Computer rooms need a floor that can be opened anywhere to reach the cables and cooling air below it. The fitters want a raised access floor panel: a square that lies edge to edge with its neighbours on adjustable pedestals. It carries people, racks and loaded trolleys, and one person lifts it out straight up with a suction cup.

The panels extend floors already in use, so the grid, pedestals, screws and floor level are fixed. Rooms are dry and heated. The air under the floor feeds the computers, so nothing may shed dust or metal whiskers into it. Static charge must drain to the pedestals, whether or not the panel is screwed down.

| Need | Target or limit |
|---|---|
| Yearly volume | 100,000 |
| Floor grid | 609.6 mm square; finished panel never larger |
| Walking face | 34.0 mm above the pedestal heads, within 0.5 mm |
| Pedestal heads | flat, 100 mm square, centred on the grid corners |
| Corner screws | 1/4-20 UNC, 82° flat head up to 12.88 mm across, 29.5 mm from both grid lines, tightened to 3 kN; never proud |
| Stringers, on some floors | 20 mm wide, centred on the grid lines; tops can be set 25 to 33 mm above the heads |
| Working load | 6 kN on a 25 mm square steel foot, anywhere |
| Sag under that load | 2.5 mm at most |
| Permanent set after it | 0.25 mm at most |
| Overload | 18 kN on the same foot without collapse |
| Mass | 18 kg at most |
| Resistance, panel to pedestal | 10 ohm at most |
| Works cost | 30 euros at most |

## Design

**What the foot does to a panel held at its corners**

The 6 kN foot has three bad places: on unsupported sheet, at the middle of an edge, and along an edge near a corner, where shear is highest. At mid-edge the bending moment is 6,000 × 550.6 / 4 = 826 N·m. I rate the panel at 6.67 kN (1,500 lb), a tenth above the need. The volume is about 400 panels a working day.

**Decisions**

1. **Two steel sheets with air between them.**
   - A plain steel plate at the 18 kg limit is 6.2 mm thick. Even if its full width works as one beam, it sags 6,000 × 550.6³ / (48 × 210,000 × 11,930) = 8.3 mm, against 2.5 mm allowed.
   - A cement-filled shell can be stiff enough. But a week's curing would keep 2,000 panels in racks, and a chipped fill sheds dust.
   - A 9 kg aluminium casting, at about 3 euros a kilo, spends 27 of the 30 euros on metal.
   - Two pressed sheets, welded together, need neither a fill nor machining.

2. **Domes on a raised field.** Straight ribs would stiffen the panel mainly one way, and the load may stand at any edge. The pan therefore has 8 × 8 domes at 66.5 mm pitch.
   - Each dome is 22 mm high and 66 mm across, with a 14 mm flat crown. The sheet spans 52.5 mm between neighbouring crowns, 80 mm diagonally, and 54 mm from the outer crowns to the lip's flat.
   - Domes rising the full 29.5 mm from the bottom, with the same slope and radii, would be 75 mm across. Only seven would fit in a row, and the diagonal gap would grow to 92 mm. So the field stands 7.5 mm above the pan's lowest floor.

3. **A closed beam along each edge.** The outer wall, a channel about 19 mm wide with its bends, the lip and the top sheet lead the load to the corners.
   - Over the 31.75 mm between the middles of sheet and floor, 826 N·m makes a couple of 26 kN. The floor's 38 mm² carries 5 kN at 140 MPa, so the wall and domed field must share the pull. The pan's yield strength matters here.
   - A bead 1 mm high takes up slack metal and keeps the floor straight. It adds no useful strength.

4. **A 2.5 mm top sheet in S355.** I treat the diagonal gap as a clamped disc of 40 mm radius. The skin stress is then 3 × 6,000 / (2π × 2.5²) × 1.3 × ln(40/14.1) = 620 MPa. So the skin starts to yield near 3.4 kN, and the rest relies on plastic reserve and on the sheet pulling like a membrane. At 2 mm yielding would start at 2.2 kN. At 3 mm every panel would gain 1.5 kg of steel to buy and lift.

5. **A lip that welds and also rests.** The 2 mm pan puts the lip's underside at 29.5 mm, within the stringers' range. Its flat is 10.6 mm wide, enough for 7 mm welds and for half of a 20 mm stringer.
   - By the usual formula a lip weld holds 2.7 × √2 × 7 × 270 MPa = 7.2 kN. With 18 kN at mid-edge the couple is 78 kN; over the 12 welds from there to the corner that averages 6.5 kN each, and 78 × 25 / 275 = 7.1 kN on those 25 mm apart, even if the crown welds take none. I space them at 25 mm, and the last six towards each corner at 20 mm, which makes 25 to a side.
   - The 13 mm electrodes need a wider lap than the finished lip. Both sheets start oversize and are trimmed together after welding.

6. **Corners that a screw cannot crush.** A sleeve of 16 mm outside and 8 mm bore stands between pan and sheet at each screw.
   - The pan is coned inward to centre the sleeve. The sleeve's bore lets a screw stand (8 − 6.35) / 2 = 0.83 mm off centre, and in a countersink that just fits the head it would then stand 0.83 / tan 41° = 0.95 mm proud. So the countersink is 14.8 mm wide over an 11 mm hole. It is coined 2.2 mm deep, which leaves a 0.3 mm land and a flat underside on the sleeve's rim.
   - With a foot right over a screw, up to 9 kN passes through the sleeve: 191 MPa on its 47 mm² rim, and 246 MPa on the 37 mm² band of the pan's cone.

7. **Ordinary steels, for the price.** The pan is 2 mm DC01, which draws and welds well. DC01's yield may lie anywhere from 140 to 280 MPa, which is too wide a range for the permanent set, as the check shows. The sleeves are C10C, a soft cold-heading steel.

8. **Phosphate all over, paint outside, no paint at the earth points.** Zinc plating can grow whiskers, so I avoid it. Four 5 mm holes in the channel let the phosphate bath in and out and vent the oven air. They lie clear of the pedestal heads. The corner pads, the lip's underside at the corners and the countersinks are masked from the powder. The powder is a static-dissipative one, as plain epoxy on the walking face would keep a walker's charge from the steel; it costs more, and its drain must be measured.

9. **A bare side of 609.3 mm, within 0.13 mm.** Paint of 80 micrometres a face brings the largest panel to 609.59 mm.

**Making the pieces**

- **Bottom pan:** blanked from coil, drawn in stages and restruck, then pierced. This asks for 2° of draft on the wall, rounded bends, blended domes, and holes made last in flat metal. If no metal flows in, the field's area grows from 4,422 to 5,763 mm² per dome, so it thins 23% on average.
- **Top sheet:** pierced, countersunk and blanked from levelled coil. It has no bends.
- **Corner sleeve, 400,000 a year:** cold headed from wire, extruded from both ends, and its web pierced out. Both ends are alike, so it feeds either way up.
- **Bought parts:** none in the panel. The screws come with the pedestals.

**Putting it together**

1. Wash the pieces and lay the pan in the fixture, domes up.
2. Projection weld a sleeve to each cone, sinking it to a stop that leaves its rim level with the lip.
3. Lower the top sheet over pins through the corner holes.
4. Spot weld the 64 crowns from the middle outward, then the 100 lip welds. The domes are open below for the electrodes.
5. Trim both sheets in one die and deburr.
6. Wash, phosphate, dry, mask, powder coat and cure.
7. Check size, flatness and earth contact, and load-test samples.

**Check against the brief**

| Target | Verdict |
|---|---|
| 100,000 a year | Served by pressing, heading and multi-electrode welding; capacity to be tested |
| Grid 609.6 mm | To be tested: 609.59 mm at most with paint of 80 micrometres, but 5 micrometres more on each edge uses up the margin, so a thicker coat needs a smaller bare side |
| Walking face 34.0 mm | To be tested: nominally 34.0 mm bare and 34.1 mm painted, but the welds may warp the panel |
| Pedestal heads | Met: the flat corner pads lie at the pan's lowest level |
| Screws never proud | To be tested: the countersink lets a 12.88 mm head sit (14.8 − 12.88) / 2 = 0.96 mm off centre before it stands proud, and the sleeve's bore stops the screw at 0.83 mm. That leaves 0.13 mm for a sheet welded off the sleeve's centre, but 0.02 mm with a thread at its lower limit of 6.12 mm, so the bore must be narrower. Samples with the screw hard against the bore must hold its 3 kN on the 0.3 mm land, also with the smallest heads in use, which the 11 mm hole leaves little to bear on |
| Stringers | Setting open: tops at 29.4 mm clear the painted lip by only 0.02 mm. The pan's depth tolerance must be fixed and the tops set lower by it, so that the lip doesn't lift the pads off the heads |
| 6 kN, sag 2.5 mm | To be tested; estimated at 1.9 to 2.2 mm at 6.67 kN |
| Set 0.25 mm | Missed with the softest pan steel: estimated at 0.54 mm at mid-edge at 6.67 kN and 140 MPa yield; the top sheet's own set is to be tested |
| 18 kN overload | To be tested |
| Mass 18 kg | Met: 15.6 kg |
| Lift-out by suction cup | To be tested: the cup must hold 15.6 × 9.81 = 153 N on the powder |
| No dust or whiskers | Whiskers: met, as nothing is plated. Dust: not shown; air must be blown through washed samples, as weld spatter may leave by the drain holes |
| 10 ohm | To be tested, as the earth points keep their phosphate |
| 30 euros | Not costed; served by ordinary steels, no fill and no machining, but steel, tools, welding and coating must be priced before release |

**Weak spots**

- The pan's order must state a minimum yield, or edges may keep a visible set. I guess at 220 MPa; samples from coils no harder than that must hold the 0.25 mm.
- A soft rubber foot dents the top sheet more than a steel one. I estimate a set of over 0.4 mm at 6.67 kN. Full-hard sheet with a yield of 630 MPa would resist dents better than S355. I must ask the buyer whether soft feet or wheels bring such loads; if so, the sheet must change.
- With 18 kN standing 140 mm along an edge, the lip welds towards the corner carry an estimated 28 kN. At 25 mm pitch only four would stand there, good for 29 kN, and a corner crown's weld may also tear in an overload. The 20 mm pitch puts five there: 5 × 7.2 = 36 kN is barely above the 28 kN and the torn weld's 7.2 kN. Samples must be loaded there, and at 120 mm, where the foot leaves only four welds towards the corner. What those four carry must be worked out first, as they hold only 29 kN. Samples with that crown left unwelded must also hold the 18 kN at both places. The 20 mm pitch needs weld trials.
- A line over the domes grows 30%, while DC01 promises only 28% stretch. The early drawing stages must feed metal in, and the dies need a try-out in steel of the stated yield, as the softest coils draw more easily.
- The pan's cones may bed in under a foot right over a screw, as 246 MPa is above even a 220 MPa yield. The set there must be worked out; if it passes 0.25 mm, the cones need a wider band.
- Rolling life and impact are unproved until the buyer names the trolleys' wheel loads and samples are tested, and the unpainted inside suits dry rooms only.

I haven't yet put the pan's stated yield, its depth tolerance or the sleeve's narrower bore into the model that follows. They hold up the release.

design.py (build123d, millimetres) builds the pieces and their assembly, and ends with product, the parts list, where each made piece names the folder of its shop programs. Its other words: bodies: what moves as one, the first standing still; joins: how the copies of a body hold; order: each copy with the way it comes from, and how far; stands: false if it is held, hung or bolted down; mounted: what a wall, door or bench holds; part_of: the larger machine; carries: the load of its use; yearly: how many are made in a year; spec: the ratings, loads, sizes and flows of such a product; tools: tool points with their payload; tolerances: datums, sizes and fits that matter, by piece.

FILE: design.py
"""Hollow steel raised access floor panel: a flat sheet spot welded to a drawn pan with 8 x 8 domes."""
from math import cos, radians, sin, tan

from build123d import *


# Panel
GRID = 609.6
SIDE = GRID - 0.3  # bare; coated and at its upper limit, the panel stays inside the grid
SIDE_TOL = 0.13
HEIGHT = 34
TOP_T = 2.5
PAN_T = 2
PAN_H = HEIGHT - TOP_T
LIP_H = PAN_H - PAN_T
CORNER_R = 1.5

# Pan; sizes and radii are those of its underside
LIP = 12.7
LIP_BEND_R = 2
WELL = GRID - 2 * LIP
WELL_R = 16
DRAFT = 2
INNER_BEND_R = 3
OUTER_BEND_R = INNER_BEND_R + PAN_T
CHANNEL_W = 20  # edge beam, whose corners stand on the pedestal heads
FIELD = WELL - 2 * CHANNEL_W

DOMES = 8
DOME_PITCH = 66.5
DOME_SPAN = (DOMES - 1) * DOME_PITCH
DOME_H = 22
DOME_SLOPE = 58
DOME_CAP_R = 12
DOME_FOOT_R = 10
CROWN_D = 14  # flat that takes the spot weld and shortens the top sheet's span
FIELD_R = (FIELD - DOME_SPAN) / 2
STEP_H = LIP_H - DOME_H  # dome field over the channel's floor
STEP_DRAFT = 20

BEAD_R = 3  # bead along each channel, which takes up slack and keeps its floor straight
BEAD_H = 1
BEAD_ROOT_R = 4
BEAD_AT = (WELL - CHANNEL_W) / 2 - PAN_T
DRAIN_D = 5  # lets the phosphate bath and oven air out of the hollow
DRAINS = [Location((0, 0, 0), (0, 0, 90 * n)) * Location((BEAD_AT, DOME_SPAN / 2 + 3 * DRAIN_D, 0)) for n in range(4)]

# Corner fixings, for 1/4-20 UNC flat head screws (ASME B18.6.3, 82 degrees)
HOLE_D = 8
HOLE_EDGE = 29.5
HOLE_PITCH = GRID - 2 * HOLE_EDGE
CORNERS = GridLocations(HOLE_PITCH, HOLE_PITCH, 2, 2).locations
SINK_D = 14.8  # keeps a 12.88 head below the face even when its screw touches the sleeve's bore
SINK_HOLE_D = 11  # leaves a land under the countersink; the sleeve's bore shows through it
CONE_D = 13  # the pan is coned inward under each sleeve
CONE_ANGLE = 82
CONE_SLOPE = tan(radians(CONE_ANGLE / 2))
CONE_ROOT_R = 3
PAN_FLAT_D = 10.4  # end of the pan's cones, for the piercing punch
SLEEVE_D = 16
SEAT_D = 14
SEAT_H = (SEAT_D - HOLE_D) / 2 / CONE_SLOPE

BASE = 20  # depth of the body under the pan's skin


def cone_z(d, skin):
    """Height at which a corner cone is d across, on the skin that lies so far into the sheet."""
    return (CONE_D - d) / 2 / CONE_SLOPE + skin / sin(radians(CONE_ANGLE / 2))


SLEEVE_Z = cone_z(SEAT_D, PAN_T)
SLEEVE_L = PAN_H - SLEEVE_Z


def level(builder, z):
    """The flat face at height z."""
    return builder.faces().filter_by(Plane.XY).filter_by_position(Axis.Z, z - 0.01, z + 0.01)[0]


def cone(skin):
    """A corner cone with a rounded root and a flat end."""
    tip = cone_z(PAN_FLAT_D, 0) + skin
    shift = skin * tan(radians(45 - CONE_ANGLE / 4))
    with BuildPart() as part:
        with BuildSketch(Plane.XZ) as profile:
            Polygon((0, -BASE), (CONE_D, -BASE), (CONE_D, skin), (CONE_D / 2 + shift, skin),
                    (PAN_FLAT_D / 2 + shift, tip), (0, tip), align=None)
            fillet(profile.vertices().group_by(Axis.Y)[1].sort_by(Axis.X)[0], CONE_ROOT_R - skin)
        revolve(axis=Axis.Z)
    return part.part


def dome(skin):
    """One dome on z = 0: a flat crown, a round cap, a straight flank and a blend into the field."""
    slope = radians(DOME_SLOPE)
    straight = (DOME_H - (DOME_CAP_R + DOME_FOOT_R) * (1 - cos(slope))) / sin(slope)
    with BuildPart() as part:
        with BuildSketch(Plane.XZ):
            with BuildLine():
                crown = Polyline((0, 0), (0, DOME_H), (CROWN_D / 2, DOME_H))
                cap = JernArc(crown @ 1, (1, 0), DOME_CAP_R + skin, -DOME_SLOPE)
                flank = PolarLine(cap @ 1, straight, -DOME_SLOPE)
                foot = JernArc(flank @ 1, flank % 1, DOME_FOOT_R - skin, DOME_SLOPE)
                Line(foot @ 1, (0, 0))
            make_face()
        revolve(axis=Axis.Z)
    return part.part


def bead(skin):
    """A round-ended bead along x, with a rounded root."""
    with BuildPart() as part:
        with BuildSketch(Plane.XY.offset(BEAD_H - BEAD_R)):
            SlotCenterToCenter(DOME_SPAN, 2 * (BEAD_R + skin))
            split(bisect_by=Plane.XZ)
        revolve(axis=Axis((0, 0, BEAD_H - BEAD_R), (1, 0, 0)), revolution_arc=-180)
        with BuildSketch(Plane.XY.offset(skin)):
            SlotCenterToCenter(DOME_SPAN, 4 * BEAD_R)
        extrude(amount=-BEAD_R - skin)
        fillet(level(part, skin).inner_wires()[0].edges(), BEAD_ROOT_R - skin)
    return part.part


def pan_form(skin, side=SIDE):
    """All that lies under one skin of the pan: 0 is its underside, PAN_T its inside."""
    lip_z = LIP_H + skin
    shift, step_shift = (skin * tan(radians(45 - angle / 2)) for angle in (DRAFT, STEP_DRAFT))
    with BuildPart() as form:
        with BuildSketch(Plane.XY.offset(-BASE)):
            RectangleRounded(side, side, CORNER_R)
        extrude(amount=BASE + lip_z)
        # Well
        with BuildSketch(Plane.XY.offset(lip_z)):
            RectangleRounded(WELL - 2 * shift, WELL - 2 * shift, WELL_R - shift)
        extrude(amount=skin - lip_z, mode=Mode.SUBTRACT)
        walls = form.faces().filter_by_position(Axis.Z, PAN_H / 3, 2 * PAN_H / 3)
        draft(walls, Plane.XY.offset(lip_z), DRAFT)
        fillet(level(form, lip_z).inner_wires()[0].edges(), LIP_BEND_R + skin)
        # Raised field, which leaves the channel and its corner pads
        with BuildSketch(Plane.XY.offset(skin)):
            RectangleRounded(FIELD + 2 * step_shift, FIELD + 2 * step_shift, FIELD_R + step_shift)
        extrude(amount=STEP_H, taper=STEP_DRAFT)
        fillet(level(form, skin).edges(), OUTER_BEND_R - skin)
        fillet(level(form, STEP_H + skin).edges(), INNER_BEND_R + skin)
        # Corner cones, beads and domes
        with Locations(*CORNERS):
            add(cone(skin))
        with PolarLocations(BEAD_AT, 4):
            add(bead(skin), rotation=(0, 0, 90))
        with Locations((0, 0, STEP_H + skin)), GridLocations(DOME_PITCH, DOME_PITCH, DOMES, DOMES):
            add(dome(skin))
    return form.part


def make_bottom_pan():
    with BuildPart() as pan:
        add(pan_form(PAN_T))
        add(pan_form(0), mode=Mode.SUBTRACT)
        with Locations(*CORNERS):
            Hole(HOLE_D / 2)
        with Locations(*DRAINS):
            Hole(DRAIN_D / 2)
    return pan.part


def make_top_sheet():
    # It covers the whole square, as it is walked on
    with BuildPart() as sheet:
        with BuildSketch():
            RectangleRounded(SIDE, SIDE, CORNER_R)
        extrude(amount=TOP_T)
        with Locations((0, 0, TOP_T)), Locations(*CORNERS):
            CounterSinkHole(SINK_HOLE_D / 2, SINK_D / 2, counter_sink_angle=CONE_ANGLE)
    return sheet.part


def make_corner_sleeve():
    # It keeps the screw from crushing the corner; its upper cone clears the head and leads the tip in
    with BuildPart() as sleeve:
        with BuildSketch(Plane.XZ):
            Polygon((SEAT_D / 2, 0), (SLEEVE_D / 2, 0), (SLEEVE_D / 2, SLEEVE_L), (SEAT_D / 2, SLEEVE_L),
                    (HOLE_D / 2, SLEEVE_L - SEAT_H), (HOLE_D / 2, SEAT_H), align=None)
        revolve(axis=Axis.Z)
    return sleeve.part


if __name__ == "__main__":
    sleeve = make_corner_sleeve()
    assembly = Compound(children=[
        Location((0, 0, 0)) * make_bottom_pan(),  # Bottom pan-1
        *[corner * Location((0, 0, SLEEVE_Z)) * sleeve for corner in CORNERS],  # Corner sleeve
        Location((0, 0, PAN_H)) * make_top_sheet(),  # Top sheet-1
    ])

# Static-dissipative epoxy powder outside, over a phosphate dip that also reaches the hollow.
# At each corner the pad, the lip's underside and the countersink are masked: there the panel is earthed to its pedestal, laid loose or screwed down.
GREEN = "#8aa56e paint"
RATED_N = 6670  # 1,500 lb on a one inch steel block, with a permanent set of 0.25 at most
SLEEVES = [f"Corner sleeve-{n}" for n in (1, 2, 3, 4)]
product = {
    "name": "Hollow steel raised access floor panel",
    "yearly": 100000,
    "part_of": "raised access floor",
    "pieces": {
        "Bottom pan": {"folder": "bottom_pan", "material": "steel DC01", "finish": GREEN},
        "Top sheet": {"folder": "top_sheet", "material": "structural steel S355", "finish": GREEN},
        "Corner sleeve": {"folder": "corner_sleeve", "material": "cold-heading steel C10C", "finish": "phosphated steel"},
    },
    "bodies": {"panel": []},
    "joins": [
        # Projection welds on the pan's cones; each sleeve sinks to a stop that leaves its rim level with the flange
        *[[sleeve, "Bottom pan-1", "weld"] for sleeve in SLEEVES],
        # Spot welds: 7 mm on each crown, and 7 mm along the lip (25 a side), by 13 mm electrodes that clear the wall.
        # The lip's welds are 25 apart, but the last six towards each corner are 20 apart.
        # The lap is 15 wide then; its trim stock is cut from both sheets in one die afterwards, and the edge deburred
        ["Top sheet-1", "Bottom pan-1", "weld"],
    ],
    "order": [
        {"put": ["Bottom pan-1"]},
        {"put": SLEEVES, "from": [0, 0, 1], "travel": HEIGHT},
        {"put": ["Top sheet-1"], "from": [0, 0, 1], "travel": HEIGHT},
    ],
    # It spans between four pedestal heads, to which the corner screws clamp it through the sleeves
    "stands": False,
    "mounted": SLEEVES,
    "carries": [{"on": ["Top sheet-1"], "newtons": RATED_N}],
    "tolerances": {
        "Top sheet": {"datums": [[0, 0, 0], [-SIDE / 2, 0, TOP_T / 2], [0, -SIDE / 2, TOP_T / 2]],
                      "features": [{"at": [SIDE / 2, 0, TOP_T / 2], "place": SIDE_TOL},
                                   {"at": [0, SIDE / 2, TOP_T / 2], "place": SIDE_TOL}]},
    },
    "spec": {
        "size": [GRID, GRID, HEIGHT],
        "grams": 15600,
        # Clearance holes over the pedestal heads' 1/4-20 threads; the screws come with the pedestals
        "mates": [["Top sheet-1", f"holes {HOLE_PITCH:g}"], ["Bottom pan-1", f"holes {HOLE_PITCH:g}"]],
        # Any corner screws come out first; the grip is a suction cup on the walking face
        "swap": {"pull": [0, 0, 1], "grip": "Top sheet-1", "tools": True},
        # At the centre, between four crowns, and at the middle of an edge
        "loads": [{"on": "Top sheet-1", "newtons": RATED_N, "way": [0, 0, -1], "at": [x, 0, HEIGHT]} for x in (0, WELL / 2)],
    },
}
